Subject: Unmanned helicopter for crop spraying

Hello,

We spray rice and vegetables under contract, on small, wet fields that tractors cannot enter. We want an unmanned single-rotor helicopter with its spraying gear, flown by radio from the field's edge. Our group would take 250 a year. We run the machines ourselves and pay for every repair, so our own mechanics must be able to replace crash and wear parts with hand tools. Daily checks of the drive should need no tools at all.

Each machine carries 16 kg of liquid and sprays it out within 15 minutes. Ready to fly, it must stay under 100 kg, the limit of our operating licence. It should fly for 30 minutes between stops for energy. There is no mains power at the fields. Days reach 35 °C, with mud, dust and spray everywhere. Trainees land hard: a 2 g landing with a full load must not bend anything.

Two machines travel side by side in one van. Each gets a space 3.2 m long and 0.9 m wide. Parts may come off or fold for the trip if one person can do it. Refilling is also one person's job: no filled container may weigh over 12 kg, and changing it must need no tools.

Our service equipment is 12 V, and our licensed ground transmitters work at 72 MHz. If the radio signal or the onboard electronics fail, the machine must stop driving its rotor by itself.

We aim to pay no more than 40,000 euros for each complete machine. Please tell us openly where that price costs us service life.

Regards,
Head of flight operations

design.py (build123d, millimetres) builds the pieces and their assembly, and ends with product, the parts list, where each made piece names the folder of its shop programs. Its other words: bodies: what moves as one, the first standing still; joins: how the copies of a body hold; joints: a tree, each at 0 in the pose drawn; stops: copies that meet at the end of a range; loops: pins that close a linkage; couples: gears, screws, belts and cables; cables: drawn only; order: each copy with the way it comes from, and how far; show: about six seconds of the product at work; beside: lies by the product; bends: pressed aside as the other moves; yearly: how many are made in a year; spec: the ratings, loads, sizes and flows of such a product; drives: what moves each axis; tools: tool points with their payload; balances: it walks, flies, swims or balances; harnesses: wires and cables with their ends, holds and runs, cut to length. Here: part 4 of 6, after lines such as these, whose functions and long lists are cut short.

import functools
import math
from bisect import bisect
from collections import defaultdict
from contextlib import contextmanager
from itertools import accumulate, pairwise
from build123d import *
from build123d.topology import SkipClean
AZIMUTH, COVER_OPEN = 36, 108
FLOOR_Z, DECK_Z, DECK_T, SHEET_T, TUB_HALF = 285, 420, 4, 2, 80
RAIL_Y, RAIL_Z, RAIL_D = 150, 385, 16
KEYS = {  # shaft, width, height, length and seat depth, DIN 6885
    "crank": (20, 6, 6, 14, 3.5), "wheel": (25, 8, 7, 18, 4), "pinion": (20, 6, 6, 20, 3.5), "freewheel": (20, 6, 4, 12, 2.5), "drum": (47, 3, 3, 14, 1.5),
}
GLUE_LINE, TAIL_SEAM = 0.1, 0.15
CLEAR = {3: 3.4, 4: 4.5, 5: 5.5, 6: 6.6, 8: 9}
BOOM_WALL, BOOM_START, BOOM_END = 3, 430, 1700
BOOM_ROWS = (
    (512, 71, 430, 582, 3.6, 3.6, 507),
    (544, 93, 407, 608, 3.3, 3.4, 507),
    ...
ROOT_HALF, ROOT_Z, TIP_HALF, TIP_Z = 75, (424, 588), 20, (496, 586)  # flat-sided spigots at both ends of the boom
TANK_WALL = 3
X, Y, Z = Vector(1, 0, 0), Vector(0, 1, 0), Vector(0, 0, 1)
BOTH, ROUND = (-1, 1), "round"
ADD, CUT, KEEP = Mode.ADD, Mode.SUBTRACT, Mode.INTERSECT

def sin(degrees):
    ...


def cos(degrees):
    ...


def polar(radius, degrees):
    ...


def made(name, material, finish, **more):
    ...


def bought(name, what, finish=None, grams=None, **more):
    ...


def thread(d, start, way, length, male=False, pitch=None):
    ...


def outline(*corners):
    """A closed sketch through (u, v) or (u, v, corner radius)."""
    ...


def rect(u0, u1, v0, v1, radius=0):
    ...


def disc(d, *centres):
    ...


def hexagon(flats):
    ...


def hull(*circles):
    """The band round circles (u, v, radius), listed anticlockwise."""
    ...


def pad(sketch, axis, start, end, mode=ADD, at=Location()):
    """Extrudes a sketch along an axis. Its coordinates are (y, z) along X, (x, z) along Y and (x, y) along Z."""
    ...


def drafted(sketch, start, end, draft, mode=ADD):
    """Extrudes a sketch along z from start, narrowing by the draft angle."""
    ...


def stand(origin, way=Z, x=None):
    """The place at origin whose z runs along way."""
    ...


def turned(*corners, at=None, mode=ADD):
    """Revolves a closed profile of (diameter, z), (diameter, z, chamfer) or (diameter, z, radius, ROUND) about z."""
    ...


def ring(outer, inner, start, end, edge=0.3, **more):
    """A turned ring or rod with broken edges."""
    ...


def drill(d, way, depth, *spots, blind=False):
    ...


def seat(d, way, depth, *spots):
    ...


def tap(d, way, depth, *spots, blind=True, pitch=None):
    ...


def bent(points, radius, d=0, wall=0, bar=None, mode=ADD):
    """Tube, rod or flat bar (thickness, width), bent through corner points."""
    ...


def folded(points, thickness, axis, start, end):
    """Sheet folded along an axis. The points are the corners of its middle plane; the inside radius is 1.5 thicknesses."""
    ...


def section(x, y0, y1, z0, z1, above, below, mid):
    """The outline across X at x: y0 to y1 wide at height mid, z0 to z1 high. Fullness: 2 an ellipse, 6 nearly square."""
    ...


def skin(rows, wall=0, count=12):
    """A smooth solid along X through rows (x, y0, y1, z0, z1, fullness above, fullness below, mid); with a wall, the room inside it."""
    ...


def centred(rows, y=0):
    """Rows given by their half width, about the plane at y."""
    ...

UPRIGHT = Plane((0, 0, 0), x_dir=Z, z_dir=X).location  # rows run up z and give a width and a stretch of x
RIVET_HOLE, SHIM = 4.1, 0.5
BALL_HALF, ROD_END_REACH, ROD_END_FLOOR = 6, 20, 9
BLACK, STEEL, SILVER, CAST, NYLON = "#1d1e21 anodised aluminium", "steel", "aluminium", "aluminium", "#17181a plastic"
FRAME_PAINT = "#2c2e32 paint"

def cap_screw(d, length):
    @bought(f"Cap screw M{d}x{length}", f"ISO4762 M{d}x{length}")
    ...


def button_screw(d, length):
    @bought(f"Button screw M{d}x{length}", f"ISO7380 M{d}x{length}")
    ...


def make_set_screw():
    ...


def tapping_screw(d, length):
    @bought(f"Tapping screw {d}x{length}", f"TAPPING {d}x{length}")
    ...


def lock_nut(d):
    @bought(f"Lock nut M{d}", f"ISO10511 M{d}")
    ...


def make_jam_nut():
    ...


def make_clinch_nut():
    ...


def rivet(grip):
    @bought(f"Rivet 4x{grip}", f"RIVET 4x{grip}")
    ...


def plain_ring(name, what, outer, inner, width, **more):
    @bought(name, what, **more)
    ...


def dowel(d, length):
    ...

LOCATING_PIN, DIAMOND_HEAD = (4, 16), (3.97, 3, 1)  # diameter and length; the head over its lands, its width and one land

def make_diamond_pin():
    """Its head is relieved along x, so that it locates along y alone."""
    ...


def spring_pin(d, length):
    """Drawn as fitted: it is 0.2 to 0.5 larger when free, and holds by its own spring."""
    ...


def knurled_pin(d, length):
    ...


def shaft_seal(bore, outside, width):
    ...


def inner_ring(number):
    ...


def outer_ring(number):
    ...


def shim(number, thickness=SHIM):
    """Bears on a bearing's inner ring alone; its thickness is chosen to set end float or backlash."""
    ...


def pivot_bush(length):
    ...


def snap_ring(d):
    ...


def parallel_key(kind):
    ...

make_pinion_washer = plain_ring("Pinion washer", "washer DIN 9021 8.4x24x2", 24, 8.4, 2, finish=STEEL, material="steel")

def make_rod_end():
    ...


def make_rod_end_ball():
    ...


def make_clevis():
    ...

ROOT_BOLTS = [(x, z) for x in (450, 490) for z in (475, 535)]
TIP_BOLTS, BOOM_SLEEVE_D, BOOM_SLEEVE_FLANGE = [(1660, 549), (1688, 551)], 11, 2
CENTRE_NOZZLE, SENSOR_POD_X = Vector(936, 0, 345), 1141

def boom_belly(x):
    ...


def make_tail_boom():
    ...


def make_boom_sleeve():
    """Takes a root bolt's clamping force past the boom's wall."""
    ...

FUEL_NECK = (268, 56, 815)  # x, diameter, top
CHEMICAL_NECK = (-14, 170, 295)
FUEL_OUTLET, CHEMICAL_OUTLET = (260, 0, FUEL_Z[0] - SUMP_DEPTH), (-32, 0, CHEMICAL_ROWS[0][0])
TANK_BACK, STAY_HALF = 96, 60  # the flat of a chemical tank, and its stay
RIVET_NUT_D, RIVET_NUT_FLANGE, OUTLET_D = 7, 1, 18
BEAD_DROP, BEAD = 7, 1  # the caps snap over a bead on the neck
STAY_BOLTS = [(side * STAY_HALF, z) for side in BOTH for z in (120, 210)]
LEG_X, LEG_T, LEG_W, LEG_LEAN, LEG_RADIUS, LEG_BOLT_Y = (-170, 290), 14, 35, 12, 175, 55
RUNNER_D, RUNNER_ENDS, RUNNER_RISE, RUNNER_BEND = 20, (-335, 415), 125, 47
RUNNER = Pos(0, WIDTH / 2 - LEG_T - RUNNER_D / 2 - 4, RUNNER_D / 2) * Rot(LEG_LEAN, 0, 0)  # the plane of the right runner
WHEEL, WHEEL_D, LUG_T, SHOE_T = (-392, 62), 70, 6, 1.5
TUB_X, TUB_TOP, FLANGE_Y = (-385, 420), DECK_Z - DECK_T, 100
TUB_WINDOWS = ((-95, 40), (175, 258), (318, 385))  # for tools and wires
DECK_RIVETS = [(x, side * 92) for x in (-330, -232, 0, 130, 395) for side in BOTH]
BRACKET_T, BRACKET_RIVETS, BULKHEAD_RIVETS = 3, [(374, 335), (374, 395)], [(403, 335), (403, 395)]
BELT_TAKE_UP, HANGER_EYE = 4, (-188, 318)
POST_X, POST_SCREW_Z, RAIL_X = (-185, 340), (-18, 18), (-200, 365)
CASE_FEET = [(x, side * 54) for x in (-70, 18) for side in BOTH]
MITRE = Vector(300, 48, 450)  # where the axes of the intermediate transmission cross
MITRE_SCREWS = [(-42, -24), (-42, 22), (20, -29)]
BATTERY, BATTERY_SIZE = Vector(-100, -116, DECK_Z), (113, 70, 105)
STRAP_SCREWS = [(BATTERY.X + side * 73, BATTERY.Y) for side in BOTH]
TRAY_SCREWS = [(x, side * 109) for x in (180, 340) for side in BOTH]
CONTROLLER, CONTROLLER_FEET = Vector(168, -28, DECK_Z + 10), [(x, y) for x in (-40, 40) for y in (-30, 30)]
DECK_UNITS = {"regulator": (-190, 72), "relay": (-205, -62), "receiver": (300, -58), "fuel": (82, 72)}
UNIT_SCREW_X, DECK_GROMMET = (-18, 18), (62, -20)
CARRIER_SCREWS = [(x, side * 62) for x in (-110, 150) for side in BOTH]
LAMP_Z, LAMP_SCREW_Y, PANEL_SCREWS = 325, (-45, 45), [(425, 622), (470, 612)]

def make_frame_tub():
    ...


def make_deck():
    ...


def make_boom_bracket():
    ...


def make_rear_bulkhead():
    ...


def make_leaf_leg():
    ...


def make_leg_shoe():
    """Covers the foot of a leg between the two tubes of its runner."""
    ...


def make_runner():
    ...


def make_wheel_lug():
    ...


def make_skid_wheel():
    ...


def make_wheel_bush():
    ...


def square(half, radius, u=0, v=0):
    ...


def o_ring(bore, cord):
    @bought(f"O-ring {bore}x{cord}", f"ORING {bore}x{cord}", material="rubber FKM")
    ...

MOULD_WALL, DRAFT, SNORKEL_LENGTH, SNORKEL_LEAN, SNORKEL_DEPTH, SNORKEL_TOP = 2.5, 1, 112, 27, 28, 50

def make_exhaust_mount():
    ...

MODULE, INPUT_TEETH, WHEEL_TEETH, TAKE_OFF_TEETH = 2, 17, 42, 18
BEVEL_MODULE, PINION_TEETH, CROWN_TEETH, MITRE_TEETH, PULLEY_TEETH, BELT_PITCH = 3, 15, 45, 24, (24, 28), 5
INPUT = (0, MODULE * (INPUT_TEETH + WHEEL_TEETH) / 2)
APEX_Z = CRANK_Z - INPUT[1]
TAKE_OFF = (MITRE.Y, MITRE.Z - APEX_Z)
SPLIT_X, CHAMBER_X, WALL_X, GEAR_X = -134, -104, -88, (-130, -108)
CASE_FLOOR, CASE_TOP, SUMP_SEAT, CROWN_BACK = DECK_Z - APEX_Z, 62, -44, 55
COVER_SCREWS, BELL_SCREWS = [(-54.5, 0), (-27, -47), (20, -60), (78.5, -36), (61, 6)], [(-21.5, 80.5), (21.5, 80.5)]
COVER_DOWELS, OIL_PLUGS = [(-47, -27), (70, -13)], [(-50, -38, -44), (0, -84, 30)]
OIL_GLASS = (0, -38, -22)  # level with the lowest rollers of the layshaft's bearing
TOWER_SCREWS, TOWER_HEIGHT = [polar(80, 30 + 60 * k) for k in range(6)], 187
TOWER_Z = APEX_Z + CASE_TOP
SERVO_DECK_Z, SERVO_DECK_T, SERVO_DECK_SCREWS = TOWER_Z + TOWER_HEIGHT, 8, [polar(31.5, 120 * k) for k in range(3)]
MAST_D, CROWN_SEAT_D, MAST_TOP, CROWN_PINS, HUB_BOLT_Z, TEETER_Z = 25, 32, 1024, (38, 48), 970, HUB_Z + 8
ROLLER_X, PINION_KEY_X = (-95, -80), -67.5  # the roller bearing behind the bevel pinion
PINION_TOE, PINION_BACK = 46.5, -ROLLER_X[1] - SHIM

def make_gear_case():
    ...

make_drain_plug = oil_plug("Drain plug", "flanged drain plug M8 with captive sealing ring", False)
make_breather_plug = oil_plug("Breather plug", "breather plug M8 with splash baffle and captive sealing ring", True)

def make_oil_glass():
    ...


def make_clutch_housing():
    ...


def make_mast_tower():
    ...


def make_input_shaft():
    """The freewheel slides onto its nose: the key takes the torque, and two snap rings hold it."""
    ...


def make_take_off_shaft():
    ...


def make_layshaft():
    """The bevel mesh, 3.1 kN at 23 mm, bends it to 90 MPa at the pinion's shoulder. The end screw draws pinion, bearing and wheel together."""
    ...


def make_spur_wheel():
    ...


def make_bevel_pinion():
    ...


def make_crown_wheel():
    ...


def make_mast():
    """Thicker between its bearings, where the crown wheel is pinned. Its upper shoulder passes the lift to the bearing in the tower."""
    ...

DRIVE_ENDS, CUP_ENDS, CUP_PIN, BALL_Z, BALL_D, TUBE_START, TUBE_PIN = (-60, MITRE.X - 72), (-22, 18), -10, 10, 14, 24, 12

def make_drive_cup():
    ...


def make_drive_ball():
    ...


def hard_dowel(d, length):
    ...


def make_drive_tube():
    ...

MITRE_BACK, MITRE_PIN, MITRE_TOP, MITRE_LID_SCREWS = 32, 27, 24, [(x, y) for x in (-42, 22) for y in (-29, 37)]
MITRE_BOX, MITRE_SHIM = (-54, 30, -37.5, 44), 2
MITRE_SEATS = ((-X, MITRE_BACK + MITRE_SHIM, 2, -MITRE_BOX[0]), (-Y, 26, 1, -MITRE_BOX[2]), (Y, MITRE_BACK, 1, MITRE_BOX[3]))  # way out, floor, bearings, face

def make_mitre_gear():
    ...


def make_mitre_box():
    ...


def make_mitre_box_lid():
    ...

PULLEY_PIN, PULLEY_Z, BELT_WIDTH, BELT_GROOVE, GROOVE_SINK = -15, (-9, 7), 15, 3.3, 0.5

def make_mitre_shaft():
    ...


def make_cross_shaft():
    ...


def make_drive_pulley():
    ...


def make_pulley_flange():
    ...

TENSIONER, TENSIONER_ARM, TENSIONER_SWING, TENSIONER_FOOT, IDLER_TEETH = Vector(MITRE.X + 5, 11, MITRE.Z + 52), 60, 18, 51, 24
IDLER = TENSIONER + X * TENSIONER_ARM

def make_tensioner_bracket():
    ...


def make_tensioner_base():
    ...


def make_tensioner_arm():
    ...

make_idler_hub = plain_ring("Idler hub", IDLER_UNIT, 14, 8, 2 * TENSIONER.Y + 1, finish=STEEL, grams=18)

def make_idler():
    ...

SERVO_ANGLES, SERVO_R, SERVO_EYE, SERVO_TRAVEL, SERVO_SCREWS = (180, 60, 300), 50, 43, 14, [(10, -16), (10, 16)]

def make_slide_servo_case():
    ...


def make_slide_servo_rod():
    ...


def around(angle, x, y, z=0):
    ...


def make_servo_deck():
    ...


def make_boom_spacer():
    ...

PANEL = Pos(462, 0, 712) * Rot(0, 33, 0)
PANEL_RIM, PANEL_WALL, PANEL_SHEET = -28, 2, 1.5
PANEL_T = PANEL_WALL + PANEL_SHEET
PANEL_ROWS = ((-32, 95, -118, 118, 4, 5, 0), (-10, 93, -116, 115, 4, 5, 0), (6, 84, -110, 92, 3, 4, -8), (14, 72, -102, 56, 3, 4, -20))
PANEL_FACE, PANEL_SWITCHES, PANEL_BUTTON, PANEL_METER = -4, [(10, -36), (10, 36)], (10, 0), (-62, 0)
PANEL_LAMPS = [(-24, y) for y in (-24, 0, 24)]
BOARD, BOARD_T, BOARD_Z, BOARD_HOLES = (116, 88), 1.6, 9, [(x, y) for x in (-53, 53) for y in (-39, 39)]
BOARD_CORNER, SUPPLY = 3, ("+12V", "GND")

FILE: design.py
SOCKETS = {  # the first pin's place and the row's angle on the board, and the nets from that pin on
    "J1": (-34, -36, 90, ("+12V", "+12V", "GND", "GND")),
    "J2": (-22, 16, 0, tuple(net for servo in ("FRONT", "RIGHT", "LEFT", "THROTTLE") for net in (f"+{servo}", "GND", servo))),
    "J3": (28, -20, 90, ("+RUDDER", "GND", "RUDDER", "+3V3", "GND", "SDA", "SCL")),
    "J4": (-32, 2, 90, ("+LAMPS", "BLUE", "RED", "+PUMP", "PUMP", "VALVE")),
    "J5": (33, -36, 90, ("+5V", "GND", "RADIO")),
    "J6": (33, 3, 90, ("+PANEL", "GND", "MAIN", "START", "STOP", "LED1", "LED2", "LED3")),
    "J7": (-23, -34, 90, ("MAIN", "START", "STOP", "SPEED")),
}
CASE_HEIGHT, CASE_WALL, LID_SCREWS = 54, 3, [(x, y) for x in (-42, 42) for y in (-52, 52)]
LID_GASKET, LID_Z, OUTLET_Z, NOTCH_HALF = 2, CASE_HEIGHT + 1.4, CASE_HEIGHT - 10, 7
OUTLETS = {  # each harness leaves the case by a grommet: the way out, the place along that wall, the bundle's diameter
    "engine": (-X, -30, 7), "belly": (-X, 8, 7), "servos": (Y, -8, 9), "radio": (X, -33, 3.5), "tail": (X, -12, 7), "panel": (X, 11, 5),
}


def boxed_unit(name, what, size, finish, grams, fins=0):
    """A potted unit that stands on z = 0, with two M4 inserts underneath."""

    @bought(name, what, finish, grams, threads=[thread(4, (x, 0, 0), Z, 10) for x in UNIT_SCREW_X])
    def make():
        length, width, high = size
        with BuildPart() as unit:
            pad(rect(-length / 2, length / 2, -width / 2, width / 2, 6), Z, 0, high)
            fillet(unit.edges().group_by(Axis.Z)[-1], 3)
            for k in range(fins):
                pad(square(1.5, 0, 7 * (k - (fins - 1) / 2), high - 1.5), X, -length, length, CUT)
            pad(disc(4, *[(x, 0) for x in UNIT_SCREW_X]), Z, 0, 10, CUT)
        return unit.part

    return make


make_regulator = boxed_unit("Regulator", "rectifier and regulator 14 V 15 A", (60, 44, 24), SILVER, 130, fins=5)
make_relay_box = boxed_unit("Relay box", "junction box 12 V with 100 A starter relay, main relay and five blade fuses", (56, 44, 36), "black plastic", 140)
make_receiver = boxed_unit("Receiver", "72 MHz diversity receiver, 5 V 0.3 W", (64, 44, 22), "black plastic", 70)
make_ignition_unit = boxed_unit("Ignition unit", "CDI unit with twin-lead coil and open-collector speed output, 12 V 15 W", (66, 38, 34), "black plastic", 300)
make_coolant_pump = boxed_unit("Coolant pump", "coolant pump 12 V 20 W, two outlets", (56, 44, 40), "black plastic", 260)
make_fuel_pump = boxed_unit("Fuel pump", "petrol pump 12 V 6 W, 20 L/h at 0.2 bar", (56, 26, 40), "zinc steel", 190)
make_spray_pump = boxed_unit("Spray pump", "piston pump 12 V 24 W, 2 L/min at 3 bar, with solenoid nozzle selector valve", (150, 70, 40), "#6e2320 plastic", 900, fins=7)


@bought("Recovery tank", "coolant recovery tank 0.1 L", "#dfe8e2 plastic", 90, threads=[thread(4, (x, 0, 0), Z, 10) for x in UNIT_SCREW_X])
def make_recovery_tank():
    with BuildPart() as bottle:
        pad(rect(-25, 25, -30, 36, 10), Z, 0, 34)
        fillet(bottle.edges().group_by(Axis.Z)[-1], 8)
        pad(disc(24, (0, 16)), Y, 30, 48)
        pad(disc(4, *[(x, 0) for x in UNIT_SCREW_X]), Z, 0, 10, CUT)
    return bottle.part


@bought("Battery", "sealed lead battery 12 V 6 Ah, 113x70x105", "black plastic", 2100)
def make_battery():
    length, width, high = BATTERY_SIZE
    with BuildPart() as battery:
        pad(rect(-length / 2, length / 2, 0, high, 2), Y, -width / 2, width / 2)
        for side in BOTH:
            pad(square(6, 1, side * 44, -22), Z, high, high + 4)
    return battery.part


@bought("Damper mount", "rubber mount 15x10, M4 inserts at both ends", "black rubber", 6, threads=[thread(4, (0, 0, 0), Z, 4.5), thread(4, (0, 0, 10), -Z, 4.5)])
def make_damper_mount():
    with BuildPart() as mount:
        turned((0, 4.5), (4, 4.5), (4, 0), (15, 0), (13, 5), (15, 10), (4, 10), (4, 5.5), (0, 5.5))
    return mount.part


@bought("Grommet", "rubber grommet 24 mm hole, 4 mm panel", "black rubber", 4, material="rubber EPDM")
def make_grommet():
    with BuildPart() as grommet:
        turned((19, -6), (27, -6, 1), (27, -4), (24, -4), (24, 0), (27, 0), (27, 2, 1), (19, 2))
    return grommet.part


@bought("Tie mount", "adhesive cable tie mount 13x13", "black plastic", 1)
def make_tie_mount():
    with BuildPart() as mount:
        pad(square(6.5, 0), Z, 0, 1)
        pad(square(3.5, 0), Z, 1, 4)
        pad(rect(-2, 2, 1, 2.8), Y, -4, 4, CUT)
    return mount.part


def case_plan(wall=0):
    x, y = (size / 2 + 1 + wall for size in BOARD)
    return rect(-x, x, -y, y, 3 + wall)


def outlet(name):
    """A grommet's place in the middle of the wall, with x the way out."""
    out, along, _ = OUTLETS[name]
    x, y = (size / 2 + 1 + CASE_WALL / 2 for size in BOARD)
    return stand((out.X * x or along, out.Y * y or along, OUTLET_Z), Z, out)


def notch(grow=0):
    half = NOTCH_HALF + grow
    return disc(2 * half) + rect(-half, half, 0, CASE_HEIGHT - OUTLET_Z)


@functools.cache
def case_grommet(bore):
    @bought(f"Case grommet {bore}", f"slit slide-in grommet for a 14 mm notch and a {bore} mm cable", "black rubber", 2, material="rubber NBR")
    def make():
        with BuildPart() as grommet:
            pad(notch(0.15), X, -CASE_WALL / 2, CASE_WALL / 2)
            for side in BOTH:
                pad(notch(2), X, side * CASE_WALL / 2, side * (CASE_WALL / 2 + 1.5))
            pad(disc(bore), X, -CASE_WALL, CASE_WALL, CUT)
        return grommet.part

    return make


@made("Controller case", "PA12", "#3a3d42 plastic")
def make_controller_case():
    with BuildPart() as case:
        pad(case_plan(CASE_WALL), Z, 0, CASE_HEIGHT)
        pad(disc(11, *LID_SCREWS), Z, 0, CASE_HEIGHT)
        pad(disc(5.5, *LID_SCREWS), Z, CASE_HEIGHT, LID_Z)  # stops that limit the gasket's squeeze
        pad(case_plan(), Z, 2, CASE_HEIGHT, CUT)
        pad(disc(7, *BOARD_HOLES), Z, 2, BOARD_Z)
        pad(disc(5, (-28, -12), (22, 0)), Z, 2, BOARD_Z)  # props under the sockets
        for name in OUTLETS:
            pad(notch(), X, -CASE_WALL, CASE_WALL, CUT, outlet(name))
        drill(2.3, -Z, BOARD_Z - 0.5, *[(u, v, BOARD_Z) for u, v in BOARD_HOLES])
        drill(2.3, -Z, 10, *[(u, v, LID_Z) for u, v in LID_SCREWS])
        drill(CLEAR[4], Z, 2, *[(u, v, 0) for u, v in CONTROLLER_FEET])
    return case.part


@made("Controller board", "FR4", "green")
def make_controller_board():
    with BuildPart() as board:
        pad(rect(-BOARD[0] / 2, BOARD[0] / 2, -BOARD[1] / 2, BOARD[1] / 2, BOARD_CORNER), Z, 0, BOARD_T)
        pad(disc(3.2, *BOARD_HOLES), Z, 0, BOARD_T, CUT)
    return board.part


@made("Controller gasket", "foam", "black rubber")  # closed-cell nitrile sponge
def make_controller_gasket():
    with BuildPart() as gasket:
        pad(case_plan(CASE_WALL) + disc(11, *LID_SCREWS) - case_plan(-1), Z, 0, LID_GASKET)
        drill(5.6, Z, LID_GASKET, *[(x, y, 0) for x, y in LID_SCREWS])
    return gasket.part


@made("Controller lid", "aluminium 5052-H32", SILVER)
def make_controller_lid():
    with BuildPart() as lid:
        pad(rect(-65, 65, -58, 58, 8), Z, 0, SHEET_T)
        drill(CLEAR[3], Z, SHEET_T, *[(x, y, 0) for x, y in LID_SCREWS])
    return lid.part


def pod_body(wall=0):
    """The pod with the dish of the panel; with a wall, the room under it."""
    dish = ((PANEL_FACE - wall, -84, 28, 52, 16), (15, -88, 44, 59, 26))
    with BuildPart() as body:
        add(UPRIGHT * skin(centred(PANEL_ROWS), wall, 6))
        loft([Pos(0, 0, z) * rect(x0 - wall, x1 + 1.3 * wall, -y - wall, y + wall, r + wall) for z, x0, x1, y, r in dish], mode=CUT)
    return body.part


def panel_holes(face, depth):
    for d, spots in ((6.2, [*PANEL_SWITCHES, PANEL_BUTTON]), (5.2, PANEL_LAMPS)):
        drill(d, -Z, depth, *[(x, y, face) for x, y in spots])


@made("Panel pod", "ABS", "#26292f plastic")
def make_panel_pod():
    with BuildPart() as pod:
        add(pod_body())
        add(pod_body(PANEL_WALL), mode=CUT)
        pad(square(150, 0), Z, PANEL_RIM - 10, PANEL_RIM, CUT)
        panel_holes(PANEL_FACE, PANEL_WALL)
        pad(rect(PANEL_METER[0] - 11, PANEL_METER[0] + 11, -22, 22), Z, PANEL_FACE - PANEL_WALL, PANEL_FACE, CUT)
    return pod.part


@made("Panel bracket", "aluminium 5052-H32", FRAME_PAINT)
def make_panel_bracket():
    foot, top = ROOT_HALF + BRACKET_T, PANEL_FACE - PANEL_WALL
    side_y, middle = foot + PANEL_SHEET / 2, top - PANEL_SHEET / 2
    lugs = [(PANEL.inverse() * Pos(x, 0, z)).position for x, z in PANEL_SCREWS]
    with BuildPart() as bracket:
        folded([(-side_y, -110), (-side_y, middle), (side_y, middle), (side_y, -110)], PANEL_SHEET, X, -40, 80)
        pad(outline((-36, 0), (30, 0), (30, -26, 8), (73, -74, 6), (68, -87, 6), (11, -107, 6), (-36, -26, 8)), Y, -90, 90, KEEP)
        panel_holes(top, PANEL_SHEET)
        for side in BOTH:
            drill(CLEAR[4], Y * side, PANEL_SHEET, *[(p.X, side * foot, p.Z) for p in lugs])
    return bracket.part


SWITCH_BUSH = [thread(6, (0, 0, 5), -Z, 5 + PANEL_T, True, 0.75)]


@bought("Toggle switch", "sealed toggle switch 12 V 5 A, M6x0.75 bush", "chrome", 6, threads=SWITCH_BUSH)
def make_toggle_switch():
    with BuildPart() as switch:
        pad(rect(-6.5, 6.5, -4, 4), Z, -13, -PANEL_T)
        pad(rect(-5, 5, -0.4, 0.4), Z, -18, -13)
        turned((0, -PANEL_T), (6, -PANEL_T), (6, 5), (2.7, 5), (3.3, 15, 1), (0, 15))
    return switch.part


@bought("Starter button", "sealed push switch 12 V 3 A, M6x0.75 bush", "red plastic", 5, threads=SWITCH_BUSH)
def make_starter_button():
    with BuildPart() as button:
        turned((0, -13), (11, -13), (11, -PANEL_T), (6, -PANEL_T), (6, 5), (4, 5), (4, 10, 0.5), (0, 10))
        pad(rect(-4, 4, -0.4, 0.4), Z, -18, -13)
    return button.part


@bought("Panel nut", "panel nut M6x0.75", "chrome", 0.4, threads=[thread(6, (0, 0, 0), Z, 2, pitch=0.75)])
def make_panel_nut():
    with BuildPart() as nut:
        pad(hexagon(9) - disc(6), Z, 0, 2)
    return nut.part


@bought("Panel lamp", "LED 5", "red plastic")
def make_panel_lamp():
    with BuildPart() as lamp:
        turned((0, 0), (5.8, 0), (5.8, 1), (5, 1), (5, 8.6, 1.6), (0, 8.6))
        pad(rect(-1.5, 1.5, -0.25, 0.25), Z, -4, 0)
    return lamp.part


@bought("Hour meter", "hour meter 12 V 0.1 W, 44x22 cut-out, snap-in", "#8a8f5a plastic", 30)
def make_hour_meter():
    with BuildPart() as meter:
        pad(rect(-13, 13, -24, 24, 2), Z, 0, 3)
        pad(rect(-10.9, 10.9, -19.5, 19.5), Z, -16, 0)
        for side in BOTH:  # its clips
            clip = ((19, -16), (21.9, -16), (21.9, -7), (22.5, -PANEL_WALL), (21.9, -PANEL_WALL), (21.9, -0.5), (20.9, -0.5), (20.9, -14.5), (19, -14.5))
            pad(outline(*[(y * side, z) for y, z in clip]), X, -4, 4)
    return meter.part


@bought("Indicator lamps", "twin indicator lamp 12 V 6 W", "#2b2d33 plastic", 320, threads=[thread(5, (0, y, 0), X, 12) for y in LAMP_SCREW_Y])
def make_indicator_lamps():
    with BuildPart() as lamps:
        pad(rect(-84, 84, -38, 38, 18), X, 0, 85)
        for y in LAMP_SCREW_Y:
            turned((0, 85), (68, 85), (68, 105, 2), (58, 105), (56, 97), (30, 103), (0, 104), at=stand((0, y, 0), X))
            pad(disc(5, (y, 0)), X, 0, 12, CUT)
    return lamps.part


def cap_seat(d):
    """The inside of a cap, with the groove for the neck's bead."""
    return (d, 0), (d, 4 - BEAD_DROP), (d + 2 * BEAD, -BEAD_DROP), (d, -3 - BEAD_DROP)


@bought("Fuel cap", "vented fuel cap for a 56 mm neck", "black plastic", 45, material="rubber NBR")
def make_fuel_cap():
    with BuildPart() as cap:
        turned((0, 0), *cap_seat(FUEL_NECK[1] - 2), (FUEL_NECK[1] - 2, -16), (72, -16), (72, 10, 4), (0, 10))
        pad(rect(-26, 26, -6, 6, 5), Z, 10, 20)
        pad(disc(8, *[polar(38, 36 * k) for k in range(10)]), Z, -16, 10, CUT)
    return cap.part


@bought("Tank bush", "tank sealing bush for an 18 mm hole and a 12 mm stem", "black rubber", 3, material="rubber FKM")
def make_tank_bush():
    with BuildPart() as bush:
        turned((10.5, -2), (24, -2), (24, 0), (OUTLET_D, 0), (OUTLET_D, TANK_WALL), (OUTLET_D + 3, TANK_WALL), (OUTLET_D - 2, 7), (10.5, 7))
    return bush.part


@bought("Tank joint", "valved tank joint with filter and barbed 12 mm stem", "white plastic", 20)
def make_tank_joint():
    with BuildPart() as joint:
        turned((4, -35), (12, -35, 1), (12, -12), (20, -12), (20, -2), (12, -2), (12, 7), (13.2, 7), (10, 12), (4, 12))
    return joint.part


# ---------------------------------------------------------------- sprayer

CARRIER_X, CARRIER_HALF, CARRIER_Z, PUMP_X = (-130, 175), 48, 230, 70
SPRAY_X, SPRAY_D, NOZZLE_Y, NOZZLE_Z, POST_TOP, SPRAY_BOLT_Y = -60, 16, 717, 165, 315, (10, 32)
SPRAY_Z, POST_D = CARRIER_Z + SHEET_T + 16, 18
FOLD_Y, FOLD_HALF, FOLD_TUBE, FOLD_WASHER, FOLD_SPRING = 350, 11, 15, 1.6, 1.85  # the booms' hinges
CUP_Z, CUP_TOP, INSERT_D, INSERT_LENGTH = 30, 440, 10, 12.7
TANK_Y, TANK_BRACKET_BOLTS = 330, [(x, y) for x in (-81, 81) for y in (-34, 34)]  # where the tanks ride in flight
STAY_CLIPS = [(end * STAY_HALF, side * (TANK_Y - 35)) for end in BOTH for side in BOTH]
CLIP_Z, BARB_Z = 21, 10.5
TANK_SOCKETS = [(0, side * (TANK_Y - CHEMICAL_OUTLET[0])) for side in BOTH]
SENSOR = Vector(SENSOR_POD_X, 0, round(boom_belly(SENSOR_POD_X)) - 11)
TANK_SPOTS = (Pos(320, -2170, 0) * Rot(0, 0, 72), Pos(50, 3360, 0) * Rot(0, 0, -98))


@made("Sprayer carrier", "aluminium 5052-H32", FRAME_PAINT)
def make_sprayer_carrier():
    side_y, low, top = CARRIER_HALF - SHEET_T / 2, CARRIER_Z + SHEET_T / 2, FLOOR_Z - SHEET_T / 2
    with BuildPart() as carrier:
        folded([(-72, top), (-side_y, top), (-side_y, low), (side_y, low), (side_y, top), (72, top)], SHEET_T, X, *CARRIER_X)
        drill(CLEAR[5], -Z, SHEET_T, *[(x, y, FLOOR_Z) for x, y in CARRIER_SCREWS])
        drill(CLEAR[4], Z, SHEET_T, *[(PUMP_X + x, 0, CARRIER_Z) for x in UNIT_SCREW_X])
        drill(CLEAR[5], Z, SHEET_T, *[(PUMP_X + x, y, CARRIER_Z) for x, y in TANK_BRACKET_BOLTS])
        for side in BOTH:
            drill(SPRAY_D + 0.2, -Y * side, SHEET_T, *[(x, side * CARRIER_HALF, SPRAY_Z) for x in (SPRAY_X, PUMP_X)])
            drill(CLEAR[5], Z, SHEET_T, *[(SPRAY_X, side * y, CARRIER_Z) for y in SPRAY_BOLT_Y])
    return carrier.part


@made("Tank bracket", "aluminium 5052-H32", FRAME_PAINT)
def make_tank_bracket():
    """Carries both tanks: each is pushed down until its joint sits in the socket and the feet of its stay snap into the clips."""
    half, top, reach = 92, -SHEET_T / 2, TANK_Y + 52
    with BuildPart() as bracket:
        folded([(-half, -26), (-half, top), (half, top), (half, -26)], SHEET_T, Y, -reach, reach)
        with BuildSketch():
            with GridLocations(88, 320, 2, 2):
                RectangleRounded(60, 200, 20)
        extrude(amount=-SHEET_T, mode=CUT)
        drill(CLEAR[5], -Z, SHEET_T, *[(x, y, 0) for x, y in TANK_BRACKET_BOLTS + STAY_CLIPS + TANK_SOCKETS])
        drill(12, -Z, SHEET_T, *[(x, 0, 0) for x in UNIT_SCREW_X])
    return bracket.part


@bought("Stay clip", "snap-in tube holder 16 mm, M5 insert", "black plastic", 9, threads=[thread(5, (0, 0, 0), Z, 9)])
def make_stay_clip():
    with BuildPart() as clip:
        jaw = [(9, 0, 0), (11, CLIP_Z, 10), (9, CLIP_Z + 10, 0.5), (7, CLIP_Z + 7, 0), (7, CLIP_Z, 0)]
        pad(outline(*jaw, *[(-x, z, r) for x, z, r in jaw[::-1]]) - disc(STAY_D, (0, CLIP_Z)), Y, -10, 10)
        pad(disc(5), Z, 0, 9, CUT)
    return clip.part


@bought("Tank socket", "valved socket for a 12 mm tank joint, with O-ring, hose barb and M5 insert", "white plastic", 16, threads=[thread(5, (0, 0, 0), Z, 7)])
def make_tank_socket():
    with BuildPart() as socket:
        turned((0, 7), (5, 7), (5, 0), (24, 0, 1), (24, 29, 1), (12.1, 29, 1.5), (12.1, CLIP_Z - STAY_D / 2), (9, CLIP_Z - STAY_D / 2), (9, 8), (0, 8))
        pad(disc(8, (0, BARB_Z)), Y, -30, -9)
        pad(disc(4.5, (0, BARB_Z)), Y, -30, 0, CUT)
    return socket.part


@made("Boom socket", "PA12", NYLON)
def make_boom_socket():
    with BuildPart() as socket:
        pad(rect(-11, 11, -16, 12, 3), Y, -42, 42)
        pad(disc(SPRAY_D + 0.2), Y, -42, 42, CUT)
        drill(CLEAR[5], Z, 28, *[(0, side * y, -16) for y in SPRAY_BOLT_Y for side in BOTH])
    return socket.part


@made("Spray boom", "aluminium 6061-T6", SILVER)
def make_spray_boom():
    with BuildPart() as boom:
        pad(disc(SPRAY_D) - disc(SPRAY_D - 3), Y, 1, FOLD_Y - FOLD_TUBE)
        drill(CLEAR[5], Z, SPRAY_D, *[(0, y, -SPRAY_D / 2) for y in SPRAY_BOLT_Y])
    return boom.part


@made("Outer spray boom", "aluminium 6061-T6", SILVER)
def make_outer_spray_boom():
    with BuildPart() as boom:
        pad(disc(SPRAY_D) - disc(SPRAY_D - 3), Y, FOLD_Y + FOLD_TUBE, NOZZLE_Y - POST_D / 2)
    return boom.part


@made("Boom knuckle", "aluminium 6061-T6", SILVER)
def make_boom_knuckle():
    """Half of a rule joint: its square corner stops the boom straight, and its flank stops it folded forward, within the width of the skids."""
    half, back = FOLD_HALF, -FOLD_TUBE - 10
    with BuildPart() as knuckle:
        pad(outline((-half, back, 1), (half, back, 1), (half, half, 1), (-half, half, half)), Z, -half, half)
        pad(square(half, 0), Z, -FOLD_WASHER / 2, half, CUT)
        drill(6.1, -Z, half - FOLD_WASHER / 2, (0, 0, -FOLD_WASHER / 2))
        seat(SPRAY_D + 0.1, Y, 10, (0, back, 0))
    return knuckle.part


make_friction_washer = plain_ring("Friction washer", "nylon washer DIN 9021 6.4x18x1.6", 18, 6.4, FOLD_WASHER, finish="white plastic", material="PA6")


@bought("Disc spring", "conical spring washer DIN 6796 M6, stainless, 2.0 high when free", "stainless steel", 1.4)
def make_disc_spring():
    """Drawn as fitted, pressing with 2 kN: the hinge slips at 3 N m."""
    with BuildPart() as spring:
        turned((6.4, FOLD_SPRING - 1.5), (14, 0), (14, 1.5), (6.4, FOLD_SPRING))
    return spring.part


@made("Nozzle post", "aluminium 6061-T6", BLACK)
def make_nozzle_post():
    low, top = NOZZLE_Z - SPRAY_Z, POST_TOP - SPRAY_Z
    with BuildPart() as post:
        ring(POST_D, 8, low, top, 0)
        for z, way in ((low, Z), (top, -Z)):
            tap(10, way, 12, (0, 0, z))
    return post.part


@bought("Check valve", "diaphragm check valve 0.5 bar, M10, with hose barb", "black plastic", 25, threads=[thread(10, (0, 0, 0), -Z, 10, True)])
def make_check_valve():
    with BuildPart() as valve:
        turned((0, -10), (10, -10, 0.5), (10, 0), (26, 0, 2), (26, 30, 4), (0, 30))
        pad(disc(8, (0, 16)), Y, -30, 0)
        pad(disc(5), Z, -10, 20, CUT)
        pad(disc(4.5, (0, 16)), Y, -30, 0, CUT)
    return valve.part


@bought("Nozzle body", "nozzle body with check valve, hose barb and M8 stud, M10 inside", "black plastic", 25, threads=[thread(10, (0, 0, 0), Z, 12), thread(8, Z * CUP_Z, Z, 14, True)])
def make_nozzle_body():
    with BuildPart() as body:
        turned((0, 24), (5, 24), (5, 12), (10, 12), (10, 0), (22, 0, 1), (22, CUP_Z), (8, CUP_Z), (8, CUP_Z + 14, 1), (0, CUP_Z + 14))
        pad(disc(8, (0, 18)), X, -30, -6)
        pad(disc(4.5, (0, 18)), X, -30, 0, CUT)
    return body.part


@bought("Nozzle", "flat fan nozzle 110-02 with strainer and cap, M10", "#e8b84a plastic", 22, threads=[thread(10, (0, 0, 0), -Z, 10, True)])
def make_nozzle():
    with BuildPart() as nozzle:
        turned((4, -10), (10, -10, 0.5), (10, 0), (18, 0), (18, 22), (28, 22, 2), (28, 44, 4), (12, 44), (10, 52), (1.5, 52), (1.5, 44), (4, 44))
        pad(rect(-19, 19, -2, 2, 1), Z, 24, 40)
    return nozzle.part


def saddled():
    """Hollows the top of a fitting to the boom's belly, with room for the glue."""
    add(Pos(0, 0, -GLUE_LINE) * Solid.make_loft([section(*row) for row in centred(BOOM_ROWS[-3:-1])], ruled=True), mode=CUT)


def cup_body(wall=0, floor=0):
    x, _, z = CENTRE_NOZZLE
    with BuildPart() as body:
        drafted(rect(x - 115 + wall, x + 20 - wall, wall - 25, 25 - wall, 14 - wall), CUP_TOP, z + CUP_Z + floor, 5)
    return body.part


@made("Centre nozzle bracket", "ABS", NYLON)
def make_centre_nozzle_bracket():
    with BuildPart() as bracket:
        add(cup_body())
        add(cup_body(MOULD_WALL, MOULD_WALL), mode=CUT)
        saddled()
        floor = CENTRE_NOZZLE + Z * CUP_Z
        drafted(disc(INSERT_D + 2 * MOULD_WALL + 1, (floor.X, 0)), floor.Z + 1, floor.Z + INSERT_LENGTH, DRAFT)
        drill(INSERT_D, Z, INSERT_LENGTH, floor)
    return bracket.part


make_nozzle_insert = plain_ring("Nozzle insert", "knurled heat-set insert M8x12.7, stainless", INSERT_D, 8, INSERT_LENGTH, finish="stainless steel", grams=3, threads=[thread(8, (0, 0, 0), Z, INSERT_LENGTH)])


@made("Heading sensor pod", "PA12", "#d8d6cc plastic")
def make_heading_sensor_pod():
    x, z = SENSOR_POD_X, round(boom_belly(SENSOR_POD_X))
    with BuildPart() as pod:
        pad(hull((x - 28, 0, 22), (x + 28, 0, 22)), Z, z - 14, z + 12)
        fillet(pod.edges().group_by(Axis.Z)[0], 9)
        pad(hull((x - 26, 0, 14), (x + 26, 0, 14)), Z, z - 11, z + 12, CUT)
        saddled()
    return pod.part


@bought("Heading sensor", "potted three-axis compass module, 3.3 V 0.01 W", "black plastic", 8)
def make_heading_sensor():
    with BuildPart() as sensor:
        pad(rect(-15, 15, -10, 10, 2), Z, 0, 6)
    return sensor.part


CAP_SKIRT, CAP_T, VENT_X, VENT_D = 22, 2.5, 40, 8


@made("Tank cap", "TPE", "#e8505a plastic")
def make_tank_cap():
    d = CHEMICAL_NECK[1]
    with BuildPart() as cap:
        turned((0, 0), *cap_seat(d - 2.4), (d - 2.4, -13), (d + 1, -CAP_SKIRT), (d + 5, -CAP_SKIRT), (d + 2.5, CAP_T, 1.5), (0, CAP_T), at=Pos())
        pad(disc(VENT_D, (VENT_X, 0)), Z, 0, CAP_T, CUT)
        for k in range(12):
            loft([Rot(0, 0, 30 * k) * Pos(0, 0, z) * rect(d / 2 + 0.9, d / 2 + out, -half, half) for z, out, half in ((-CAP_SKIRT, 11, 1.8), (0, 9, 1.3))])
    return cap.part


@bought("Vent valve", "snap-in duckbill check valve for an 8 mm hole", "#e8505a rubber", 1, material="rubber FKM")
def make_vent_valve():
    """Lets air into the tank as the pump empties it."""
    with BuildPart() as valve:
        turned((0, -8), (3, -8), (VENT_D + 2, 0), (VENT_D + 0.6, 0), (VENT_D + 0.6, CAP_T), (13, CAP_T), (13, CAP_T + 1), (4, CAP_T + 1), (4, -1), (0, -7))
    return valve.part


@bought("Rivet nut", "sealed closed-end rivet nut M5, stainless", "stainless steel", 3, threads=[thread(5, (0, 0, RIVET_NUT_FLANGE), -Z, 12)])
def make_rivet_nut():
    with BuildPart() as nut:
        turned((0, -15), (RIVET_NUT_D, -15, 0.5), (RIVET_NUT_D, 0), (11, 0), (11, RIVET_NUT_FLANGE), (5, RIVET_NUT_FLANGE), (5, -13), (0, -13))
    return nut.part


STAY_D, STAY_TOP = 16, 460


@made("Tank stay", "aluminium 6061-T6", "#e6e8e2 paint")
def make_tank_stay():
    back = TANK_BACK + STAY_D / 2
    side = [(10, STAY_D / 2), (back, STAY_D / 2), (back, 330), (back - 45, STAY_TOP)]
    with BuildPart() as stay:
        bent([(x, -STAY_HALF, z) for x, z in side] + [(x, STAY_HALF, z) for x, z in side[::-1]], 40, STAY_D, 1.5)
        drill(5.3, -X, STAY_D, *[(TANK_BACK + STAY_D, y, z) for y, z in STAY_BOLTS])
    return stay.part


# ---------------------------------------------------------------- assembly, in the order of the work

# Every screw, spindle and rod end that has no lock nut is set with thread locker. Bolts through tubes get 3 N m (M6) or 1.2 N m (M5).
# Lightly loaded inner rings sit size for size on their shafts; where the join says press, retaining compound holds them
# The faces of crankcase, cylinder feet, gear cases and air cleaner lid get liquid gasket. The main case holds oil, the mitre box grease.

AIRCRAFT = Rot(0, 0, -90)
PLACES, SPOT, BODIES, JOINS, ORDER = defaultdict(list), {}, defaultdict(list, airframe=[]), [], []
JOINTS, LOOPS, STOPS, DRIVES, COUPLES, BESIDE = [], [], [], [], [], []
TIES, _steps, _on = {}, [ORDER], [("airframe", Location())]


@contextmanager
def on(body=None, frame=None):
    """What is fitted inside belongs to this body, and its places and ways are given in this frame."""
    _on.append((body or _on[-1][0], frame or _on[-1][1]))
    yield
    _on.pop()


def point(*spot):
    return [round(v, 4) for v in (AIRCRAFT * _on[-1][1] * Pos(*spot)).position]


def heading(way):
    frame = AIRCRAFT * _on[-1][1]
    return [round(v, 6) for v in (frame * Pos(Vector(way).normalized())).position - frame.position]


def copy(make, place=Location(), body=None, **joins):
    PLACES[make.piece].append(AIRCRAFT * _on[-1][1] * place)
    name = f"{make.piece}-{len(PLACES[make.piece])}"
    SPOT[name] = _on[-1][1] * place
    BODIES[body or _on[-1][0]].append(name)
    JOINS.extend([name, other, how] for how, others in joins.items() for other in ([others] if isinstance(others, str) else others))
    return name


def step(names, way=Z, travel=80, path=None, **more):
    route = {"path": [[v * leg.length for v in heading(leg)] for leg in path]} if path else {"from": heading(way), "travel": travel}
    _steps[-1].append({"put": names, **(more or route)})
    return names


def put(make, place=Location(), way=Z, travel=80, body=None, **joins):
    return step([copy(make, place, body, **joins)], way, travel)[0]


@contextmanager
def aside(name, way=Z, travel=150, path=None):
    """A sub-assembly that is built on the bench first."""
    _steps.append([])
    yield
    steps = _steps.pop()
    _steps[-1].append({"group": name, "steps": steps})
    step([f"@{name}"], way, travel, path)


def fasten(make, way, *spots, travel=None, path=None, **joins):
    """Screws, rivets or nuts that bear at the spots and come from that way."""
    length = make.piece.rpartition("x")[2]
    return step([copy(make, stand(spot, way), **joins) for spot in spots], way, travel or (float(length) + 2 if length[0].isdigit() else 12), path)


def bolt(make, d, way, grip, *spots, path=None):
    fasten(make, way, *spots)
    return fasten(lock_nut(d), -way, *[Vector(spot) - way * grip for spot in spots], travel=d + 8, path=path)


def pin(d, length, middle, way, *into, kind=spring_pin):
    return put(kind(d, length), stand(Vector(middle) - way * length / 2, way), way, length + 2, press=into)


def dowel_pair(first, second, way, into):
    """A dowel and a diamond pin, whose lands stand across the line between the two."""
    (d, length), line = LOCATING_PIN, Vector(second) - Vector(first)
    pin(d, length, first, way, into, kind=dowel)
    put(make_diamond_pin, stand(Vector(second) - way * length / 2, way, line), way, length + 2, press=into)


def bearing(number, place, way, shaft=(), housing=(), inner=None, outer=None, travel=60):
    """Both rings, on their bodies, pressed on the shaft or into the housing where these are named."""
    return step([copy(inner_ring(number), place, inner, press=shaft), copy(outer_ring(number), place, outer, press=housing)], way, travel)


def key(kind, z, shaft, path=None):
    d, *_, depth = KEYS[kind]
    with on(frame=SPOT[shaft]):
        step([copy(parallel_key(kind), Pos(d / 2 - depth, 0, z), press=shaft)], X, 10, path)


def clip(d, spot, way, into, body=None, travel=20):
    """A snap ring that bears at the spot and comes from that way."""
    return put(snap_ring(d), stand(spot, way), way, travel, body, snap=into)


def bushed(name, make, place, way, length, *bushes):
    """A lever with its pivot bushes (spot, way), as a body of its own."""
    with on(name), aside(name, way, 40):
        lever = put(make, place)
        with on(frame=SPOT[lever]):
            for spot, along in bushes:
                put(pivot_bush(length), stand(spot, along), -along, 12, press=lever)


def joint(name, kind, base, at, axis, **more):
    JOINTS.append({"name": name, "type": kind, "on": base, "moves": name, "at": point(at), "axis": heading(axis), **more})


def loop(first, second, at, axis=Z, **more):
    LOOPS.append({"between": [first, second], "at": point(at), "axis": heading(axis), **more})


def drive(name, fixed, moving, rated, peak, speed):
    DRIVES.append({"joint": name, "by": [fixed, moving], "rated": rated, "peak": peak, "speed": speed})


def link(name, rod, first, second, hinged=False, screws=(20, 20)):
    """A control rod from (body, centre, axis) to another such: two rod ends, or a clevis and a rod end, each locked by a nut."""
    along = (Vector(second[1]) - Vector(first[1])).normalized()
    with on(name):
        with aside(name, second[2] if hinged else first[2] + second[2], 30):
            bar = put(rod, stand((Vector(first[1]) + Vector(second[1])) / 2, along))
            for k, ((body, centre, axis), way) in enumerate(((first, along), (second, -along))):
                eye = Plane(centre, x_dir=way, z_dir=axis - way * axis.dot(way)).location
                put(make_jam_nut, eye * stand(X * ROD_END_REACH, X, Y), -way, 15)
                if hinged and not k:
                    fork = put(make_clevis, eye, -way, 15)
                else:
                    step([copy(make_rod_end, eye), copy(make_rod_end_ball, stand(centre, axis), body)], -way, 15)
        if hinged:
            pin(4, 12, first[1], first[2], fork, kind=knurled_pin)
    for (body, centre, axis), length in list(zip((first, second), screws))[hinged:]:
        with on(body):
            fasten(cap_screw(4, length), axis, Vector(centre) + axis * BALL_HALF)
    joint(name, "hinge" if hinged else "ball", first[0], first[1], first[2] if hinged else along)
    loop(name, second[0], second[1], type="ball")


def tie(name, base, at, way, along, bundle=5):
    """A tie mount that is stuck on a face, and the hold that it gives a bundle."""
    mount = put(make_tie_mount, stand(at, way, along), way, 20, glue=base)
    TIES[name] = {"tie": mount, "at": point(Vector(at) + way * (4.2 + bundle / 2)), "along": heading(along)}


def named(side):
    return "left" if side < 0 else "right"


def turned_to(side):
    return Rot(0, 0, 90 - 90 * side)


# Frame
tub = put(make_frame_tub)
fasten(make_clinch_nut, Z, *[(x, y, FLOOR_Z + SHEET_T) for x, y in CARRIER_SCREWS], press=tub)
for side in BOTH:
    fasten(make_clinch_nut, -Y * side, *[(x, side * (TUB_HALF - SHEET_T), RAIL_Z + z) for x in POST_X for z in POST_SCREW_Z], press=tub)
    eye = Vector(HANGER_EYE[0], side * TUB_HALF, HANGER_EYE[1])
    put(make_exhaust_mount, stand(eye, Y * side), Y * side)
    fasten(button_screw(6, 8), -Y * side, eye - Y * side * SHEET_T)
tie("floor", tub, (140, 0, FLOOR_Z + SHEET_T), Z, X)
tie("stern", tub, (295, 0, FLOOR_Z + SHEET_T), Z, X, 4)

for x in LEG_X:
    put(make_leaf_leg, Pos(x, 0, 0), -Z)
    bolt(cap_screw(8, 30), 8, -Z, LEG_T + SHEET_T, *[(x, side * LEG_BOLT_Y, FLOOR_Z - LEG_T) for side in BOTH])
put(make_rear_bulkhead, way=X)
for side in BOTH:
    bracket = put(make_boom_bracket, Pos(0, side * (ROOT_HALF + BRACKET_T / 2) - BRACKET_T / 2, 0), X)
    if side < 0:
        tie("bracket", bracket, (410, -ROOT_HALF, 580), Y, Z)
    fasten(rivet(5), Y * side, *[(x, side * TUB_HALF, z) for x, z in BRACKET_RIVETS])
    fasten(rivet(7), Y * side, *[(x, side * TUB_HALF, z) for x, z in BULKHEAD_RIVETS])
    with on(frame=Pos(0, side * RUNNER.position.Y, RUNNER_D / 2) * Rot(side * LEG_LEAN, 0, 0)):
        with aside(f"{named(side)} runner", -Y * side, 30):
            runner = put(make_runner)
            put(make_wheel_lug, Pos(WHEEL[0], 0, WHEEL[1]), -X, weld=runner)  # TIG fillets
        step([copy(make_leg_shoe, Pos(x, side * (RUNNER_D / 2 + LEG_T), 0) * turned_to(side)) for x in LEG_X], Y * side, 20)
        bolt(button_screw(6, 45), 6, Y * side, RUNNER_D + LEG_T + SHOE_T, *[(x, side * (RUNNER_D / 2 + LEG_T + SHOE_T), z) for x in LEG_X for z in (0, RUNNER_RISE)])
        axle = Vector(WHEEL[0], side * LUG_T / 2, WHEEL[1])
        put(make_skid_wheel, stand(axle + Y * side * 0.2, Y * side), Y * side, body=f"{named(side)} wheel")
        put(make_wheel_bush, stand(axle, Y * side), Y * side)
        bolt(button_screw(6, 35), 6, Y * side, 20.4 + LUG_T, axle + Y * side * 20.4)
        joint(f"{named(side)} wheel", "hinge", "airframe", axle, Y)
lamps = put(make_indicator_lamps, Pos(TUB_X[1], 0, LAMP_Z), X)
fasten(cap_screw(5, 12), -X, *[(TUB_X[1] - SHEET_T, y, LAMP_Z) for y in LAMP_SCREW_Y])
units = {}
with aside("deck", -X, 100):
    deck = put(make_deck)
    fasten(make_clinch_nut, -Z, *[(x, y, TUB_TOP) for x, y in STRAP_SCREWS + TRAY_SCREWS], press=deck)
    grommet = put(make_grommet, Pos(*DECK_GROMMET, DECK_Z), snap=deck)
    for name, x, y, bundle in (("deck", 72, -58, 6), ("bay", -165, -15, 8), ("engine", -336, 35, 9), ("starter", -292, -72, 9)):
        tie(name, deck, (x, y, DECK_Z), Z, X, bundle)
    for name, make in (("regulator", make_regulator), ("relay", make_relay_box), ("receiver", make_receiver), ("fuel", make_fuel_pump)):
        with on(frame=Pos(*DECK_UNITS[name], DECK_Z)):
            units[name] = put(make)
            fasten(cap_screw(4, 10), -Z, *[(x, 0, -DECK_T) for x in UNIT_SCREW_X])
    with on(frame=Pos(CONTROLLER)):
        step([copy(make_damper_mount, Pos(x, y, -10)) for x, y in CONTROLLER_FEET])
        fasten(button_screw(4, 8), -Z, *[(x, y, -10 - DECK_T) for x, y in CONTROLLER_FEET])
fasten(rivet(6), Z, *[(x, y, DECK_Z) for x, y in DECK_RIVETS])

# Controller
with on(frame=Pos(CONTROLLER)):
    controller_case = put(make_controller_case)
    fasten(button_screw(4, 6), Z, *[(x, y, 2) for x, y in CONTROLLER_FEET])
    controller = put(make_controller_board, Pos(0, 0, BOARD_Z))
    fasten(tapping_screw(2.9, 9.5), Z, *[(x, y, BOARD_Z + BOARD_T) for x, y in BOARD_HOLES])
    for name, (out, _, bore) in OUTLETS.items():  # the gaps between the wires are filled with sealant
        seal = put(case_grommet(bore), outlet(name), travel=25, press=controller_case)
        TIES[f"{name} grommet"] = {"by": seal, "at": point(outlet(name).position), "along": heading(out)}
for name, y in (("tail 2", -11), ("panel 2", 11)):
    tie(name, units["receiver"], Vector(*DECK_UNITS["receiver"], DECK_Z) + (20, y, 22), Z, X, 8 if y < 0 else 6)


def shaft_place(centre, turn=0):
    """A shaft along x, with its first tooth turned that far from +y toward +z."""
    return stand((0, *centre), X, Y) * Rot(0, 0, turn)


# Main transmission; each gear is turned so that a tooth stands in its mate's gap
WHEEL_TURN, TAKE_OFF_ANGLE = 90, math.degrees(math.atan2(TAKE_OFF[1], TAKE_OFF[0]))
TAKE_OFF_TURN = TAKE_OFF_ANGLE + 180 + 180 / TAKE_OFF_TEETH - (WHEEL_TURN - TAKE_OFF_ANGLE) * WHEEL_TEETH / TAKE_OFF_TEETH
TAKE_OFF_TURN = 80 + (TAKE_OFF_TURN - 80) % (360 / TAKE_OFF_TEETH)
MAST = Rot(0, 0, AZIMUTH)
SERVO_NAMES, slide_servos = ("front servo", "right servo", "left servo"), []
with on(frame=Pos(0, 0, APEX_Z)):
    with aside("transmission"):
        gear_case = put(make_gear_case)
        for make, spot in zip((make_drain_plug, make_breather_plug), OIL_PLUGS):
            fasten(make, -Y, spot)
        fasten(make_oil_glass, -Y, OIL_GLASS)
        tie("case", gear_case, (-20, -56, CASE_FLOOR + 12), Z, X, 8)
        dowel_pair(*[(SPLIT_X, y, z) for y, z in COVER_DOWELS], -X, gear_case)
        put(shaft_seal(12, 22, 5), stand((WALL_X - 5, *TAKE_OFF), X), X, 10, press=gear_case)
        roller = bearing("NJ205", stand((ROLLER_X[0], 0, 0), X), -X, housing=gear_case, inner="layshaft")
        for number, centre, body in ((6002, INPUT, "engine"), (6001, TAKE_OFF, "tail drive")):
            bearing(number, stand((CHAMBER_X, *centre), X), -X, housing=gear_case, inner=body)
        with on("layshaft"):
            with aside("layshaft", -X):
                layshaft = put(make_layshaft, shaft_place((0, 0), WHEEL_TURN), press=roller[0])
                key("wheel", sum(GEAR_X) / 2, layshaft)
                spur_wheel = put(make_spur_wheel, shaft_place((0, 0), WHEEL_TURN), X, 100, press=layshaft)
            through_top = [X * 45, Z * 130]
            fasten(shim(6205), X, (ROLLER_X[1], 0, 0), path=through_top)
            key("pinion", PINION_KEY_X, layshaft, [X * 5, Z * 30, X * 120])
            bevel_pinion = step([copy(make_bevel_pinion, stand((0, 0, 0), -X, Z), press=layshaft)], path=through_top)[0]
            fasten(make_pinion_washer, X, (-PINION_TOE, 0, 0), path=through_top)
            fasten(button_screw(8, 12), X, (2 - PINION_TOE, 0, 0), path=through_top)  # thread-locked; the key takes the torque
        input_shaft = put(make_input_shaft, shaft_place(INPUT, 90), -X, body="engine")
        take_off = put(make_take_off_shaft, shaft_place(TAKE_OFF, TAKE_OFF_TURN), -X, 100, "tail drive")
        with aside("clutch housing", -X):
            housing = put(make_clutch_housing)
            put(shaft_seal(20, 32, 5), stand((SPLIT_X - 19, *INPUT), X), X, press=housing)
            for number, centre, body in ((6204, (0, 0), "layshaft"), (6004, INPUT, "engine"), (6001, TAKE_OFF, "tail drive")):
                bearing(number, stand((SPLIT_X, *centre), -X), X, housing=housing, inner=body)
        fasten(cap_screw(5, 20), -X, *[(SPLIT_X - 10, y, z) for y, z in COVER_SCREWS])
        fasten(cap_screw(5, 25), -X, *[(SPLIT_X - 15, y, z) for y, z in BELL_SCREWS])
        with on("main rotor", MAST), aside("mast"):  # the case is warmed to 80 C, so that the foot bearing drops into its seat and is shrunk in
            mast = put(make_mast)
            crown_wheel = put(make_crown_wheel, Pos(0, 0, APEX_Z), -Z, 130)
            for z, way in zip(CROWN_PINS, (X, Y)):
                pin(8, 50, (0, 0, APEX_Z + z), way, mast, crown_wheel)
            put(shim(6204), Pos(0, 0, APEX_Z + SUMP_SEAT), -Z, 20)
            bearing(6204, Pos(0, 0, APEX_Z + SUMP_SEAT - 14), -Z, mast, gear_case, outer="airframe", travel=20)
        with on(frame=Location()):
            put(shim(6205), Pos(0, 0, SERVO_DECK_Z - 15 - SHIM), travel=320, body="main rotor")
            tower = put(make_mast_tower, Pos(0, 0, TOWER_Z), travel=500)
            fasten(cap_screw(5, 16), Z, *[(x, y, TOWER_Z + 8) for x, y in TOWER_SCREWS])
            bearing(6205, Pos(0, 0, SERVO_DECK_Z - 15), Z, mast, tower, "main rotor", travel=320)
            with aside("slide servos", travel=440):
                servo_deck = put(make_servo_deck, Pos(0, 0, SERVO_DECK_Z))
                put(shaft_seal(25, 40, 7), Pos(0, 0, SERVO_DECK_Z + 1), press=servo_deck)
                for name, angle in zip(SERVO_NAMES, SERVO_ANGLES):
                    with on(frame=Rot(0, 0, angle) * Pos(SERVO_R, 0, SERVO_DECK_Z)):
                        slide_servos.append(step([copy(make_slide_servo_case), copy(make_slide_servo_rod, body=name)], -Z))
                        fasten(cap_screw(4, 16), Z, *[(x, y, SERVO_DECK_T) for x, y in SERVO_SCREWS])
                        joint(name, "slide", "airframe", (0, 0, 0), Z, range=[-SERVO_TRAVEL, SERVO_TRAVEL])
                        drive(name, *slide_servos[-1], 250, 400, 60)
            fasten(cap_screw(5, 16), Z, *[(x, y, SERVO_DECK_Z + SERVO_DECK_T) for x, y in SERVO_DECK_SCREWS])
fasten(cap_screw(8, 16), -Z, *[(x, y, TUB_TOP) for x, y in CASE_FEET])

# Intermediate transmission, boom, belt and tail case
MITRE_TURN = TAKE_OFF_TURN - 90 + 180 / MITRE_TEETH
CROSS_SHAFT = Pos(MITRE.X, 0, MITRE.Z) * stand((0, 0, 0), Y, Z) * Rot(0, 0, MITRE_TURN)
DRIVE_LINE = shaft_place((MITRE.Y, MITRE.Z), TAKE_OFF_TURN)
COUPLINGS = [DRIVE_LINE * stand(Z * z, way) for z, way in zip(DRIVE_ENDS, (Z, -Z))]


def drive_cup(frame, shaft):
    """A greased cup on a shaft's end; the O-ring on its floor keeps the tube from rattling."""
    with on("tail drive", frame):
        cup = put(make_drive_cup, travel=30)
        pin(4, 20, Z * CUP_PIN, X, cup, shaft)
        put(o_ring(9, 2.5), Pos(0, 0, 1.1), travel=25)


drive_cup(COUPLINGS[0], take_off)
with on("tail drive", DRIVE_LINE), aside("drive tube", travel=30):
    drive_tube = put(make_drive_tube)
    for frame in COUPLINGS:
        with on(frame=frame):
            ball = put(make_drive_ball, way=-Z, travel=30)
            pin(4, 16, Z * (TUBE_START + TUBE_PIN), X, drive_tube, ball)
            pin(5, 20, Z * BALL_Z, X, ball, kind=hard_dowel)
            fasten(make_set_screw, -Z, Z * (BALL_Z - 7.5))  # locks the pin
with on(frame=Pos(MITRE)):
    with aside("intermediate transmission", path=[X * 26, Z * 250]):
        mitre_box = put(make_mitre_box)
        inner_rings = defaultdict(list)
        for (out, floor, count, _), body in zip(MITRE_SEATS, ("tail drive", "cross shaft", "cross shaft")):
            inner_rings[body] += [bearing(6001, stand(out * (floor + 8 * k), out), out, housing=mitre_box, inner=body)[0] for k in range(count)]
            clip(28, out * (floor + 8 * count), out, mitre_box)
        with on("tail drive"):
            fasten(shim(6001, MITRE_SHIM), -X, -X * MITRE_BACK, path=[X * 10, Z * 60])
        with on("tail drive", Pos(MITRE.X, 0, 0) * DRIVE_LINE * Rot(180, 0, 0)):
            mitre_in = put(make_mitre_gear, way=(sin(TAKE_OFF_TURN), -cos(TAKE_OFF_TURN), 0))
            mitre_shaft = put(make_mitre_shaft)
            pin(4, 24, (0, 0, MITRE_PIN), X, mitre_shaft, mitre_in)
        drive_cup(COUPLINGS[1], mitre_shaft)
        with on("cross shaft", CROSS_SHAFT):
            mitre_out = step([copy(make_mitre_gear, Pos(0, 0, MITRE.Y))], path=[around(-MITRE_TURN, 0, 5.5), around(-MITRE_TURN, 80, 0)])[0]
            cross_shaft = put(make_cross_shaft, travel=120, press=inner_rings["cross shaft"])
            pin(4, 24, (0, 0, MITRE.Y + MITRE_PIN), X, cross_shaft, mitre_out)
            with aside("drive pulley", -Z):
                drive_pulley = put(make_drive_pulley)
                put(make_pulley_flange, press=drive_pulley)
            pin(4, 24, (0, 0, PULLEY_PIN), X, cross_shaft, drive_pulley)
        put(make_mitre_box_lid, Pos(0, 0, MITRE_TOP))
        fasten(cap_screw(4, 10), Z, *[(x, y, MITRE_TOP + SHEET_T) for x, y in MITRE_LID_SCREWS if y < 0])
        put(make_tensioner_bracket)
        fasten(cap_screw(4, 12), Z, *[(x, y, MITRE_TOP + SHEET_T + BRACKET_T) for x, y in MITRE_LID_SCREWS if y > 0])
        with on(frame=Location()):
            tensioner = step([copy(make_tensioner_base, Pos(TENSIONER)), copy(make_tensioner_arm, Pos(TENSIONER), "tensioner")])
            fasten(cap_screw(6, 16), Y, TENSIONER + Y * (TENSIONER_FOOT + BRACKET_T))
            with on("tensioner"):
                idler, _ = step([copy(make_idler, stand(IDLER - Y * IDLER.Y, Y), "idler"), copy(make_idler_hub, stand(IDLER, -Y))], -Y)
                bolt(cap_screw(8, 40), 8, -Y, 2 * IDLER.Y + 6, IDLER - Y * (2 * IDLER.Y + 1))
            joint("tensioner", "hinge", "airframe", TENSIONER, Y, range=[0, TENSIONER_SWING], holds_by=tensioner)  # its spring holds it against the belt
            joint("idler", "hinge", "tensioner", IDLER, Y)
    for x, y in MITRE_SCREWS:
        to_window = Vector(sum(TUB_WINDOWS[1 if x < 0 else 2]) / 2 - MITRE.X - x, -MITRE.Y - y)
        fasten(cap_screw(5, 12), -Z, (x, y, TUB_TOP - MITRE.Z), path=[-Z * 20, to_window, -Z * 250])
with aside("boom", X, 80):
    boom = put(make_tail_boom)
    for side in BOTH:
        fasten(make_boom_sleeve, -Y * side, *[(x, side * (ROOT_HALF - BOOM_WALL), z) for x, z in ROOT_BOLTS], path=[-Y * side * 14, -X * 90], glue=boom)
    tie("root", boom, (445, BOOM_WALL - ROOT_HALF, 505), Y, X, 8)
for side in BOTH:
    fasten(cap_screw(6, 16), Y * side, *[(x, side * (ROOT_HALF + BRACKET_T), z) for x, z in ROOT_BOLTS])
    nut_face = ROOT_HALF - BOOM_WALL - BOOM_SLEEVE_FLANGE
    fasten(lock_nut(6), -Y * side, *[(x, side * nut_face, z) for x, z in ROOT_BOLTS], path=[-Y * side * 14, -X * 90, Z * 300])  # 7 N m, metal to metal
for x, z in TIP_BOLTS:
    put(make_boom_spacer, stand((x, 0, z), Y), X)
TAIL_SHAFT = stand((0, 0, 0), Y, Z)
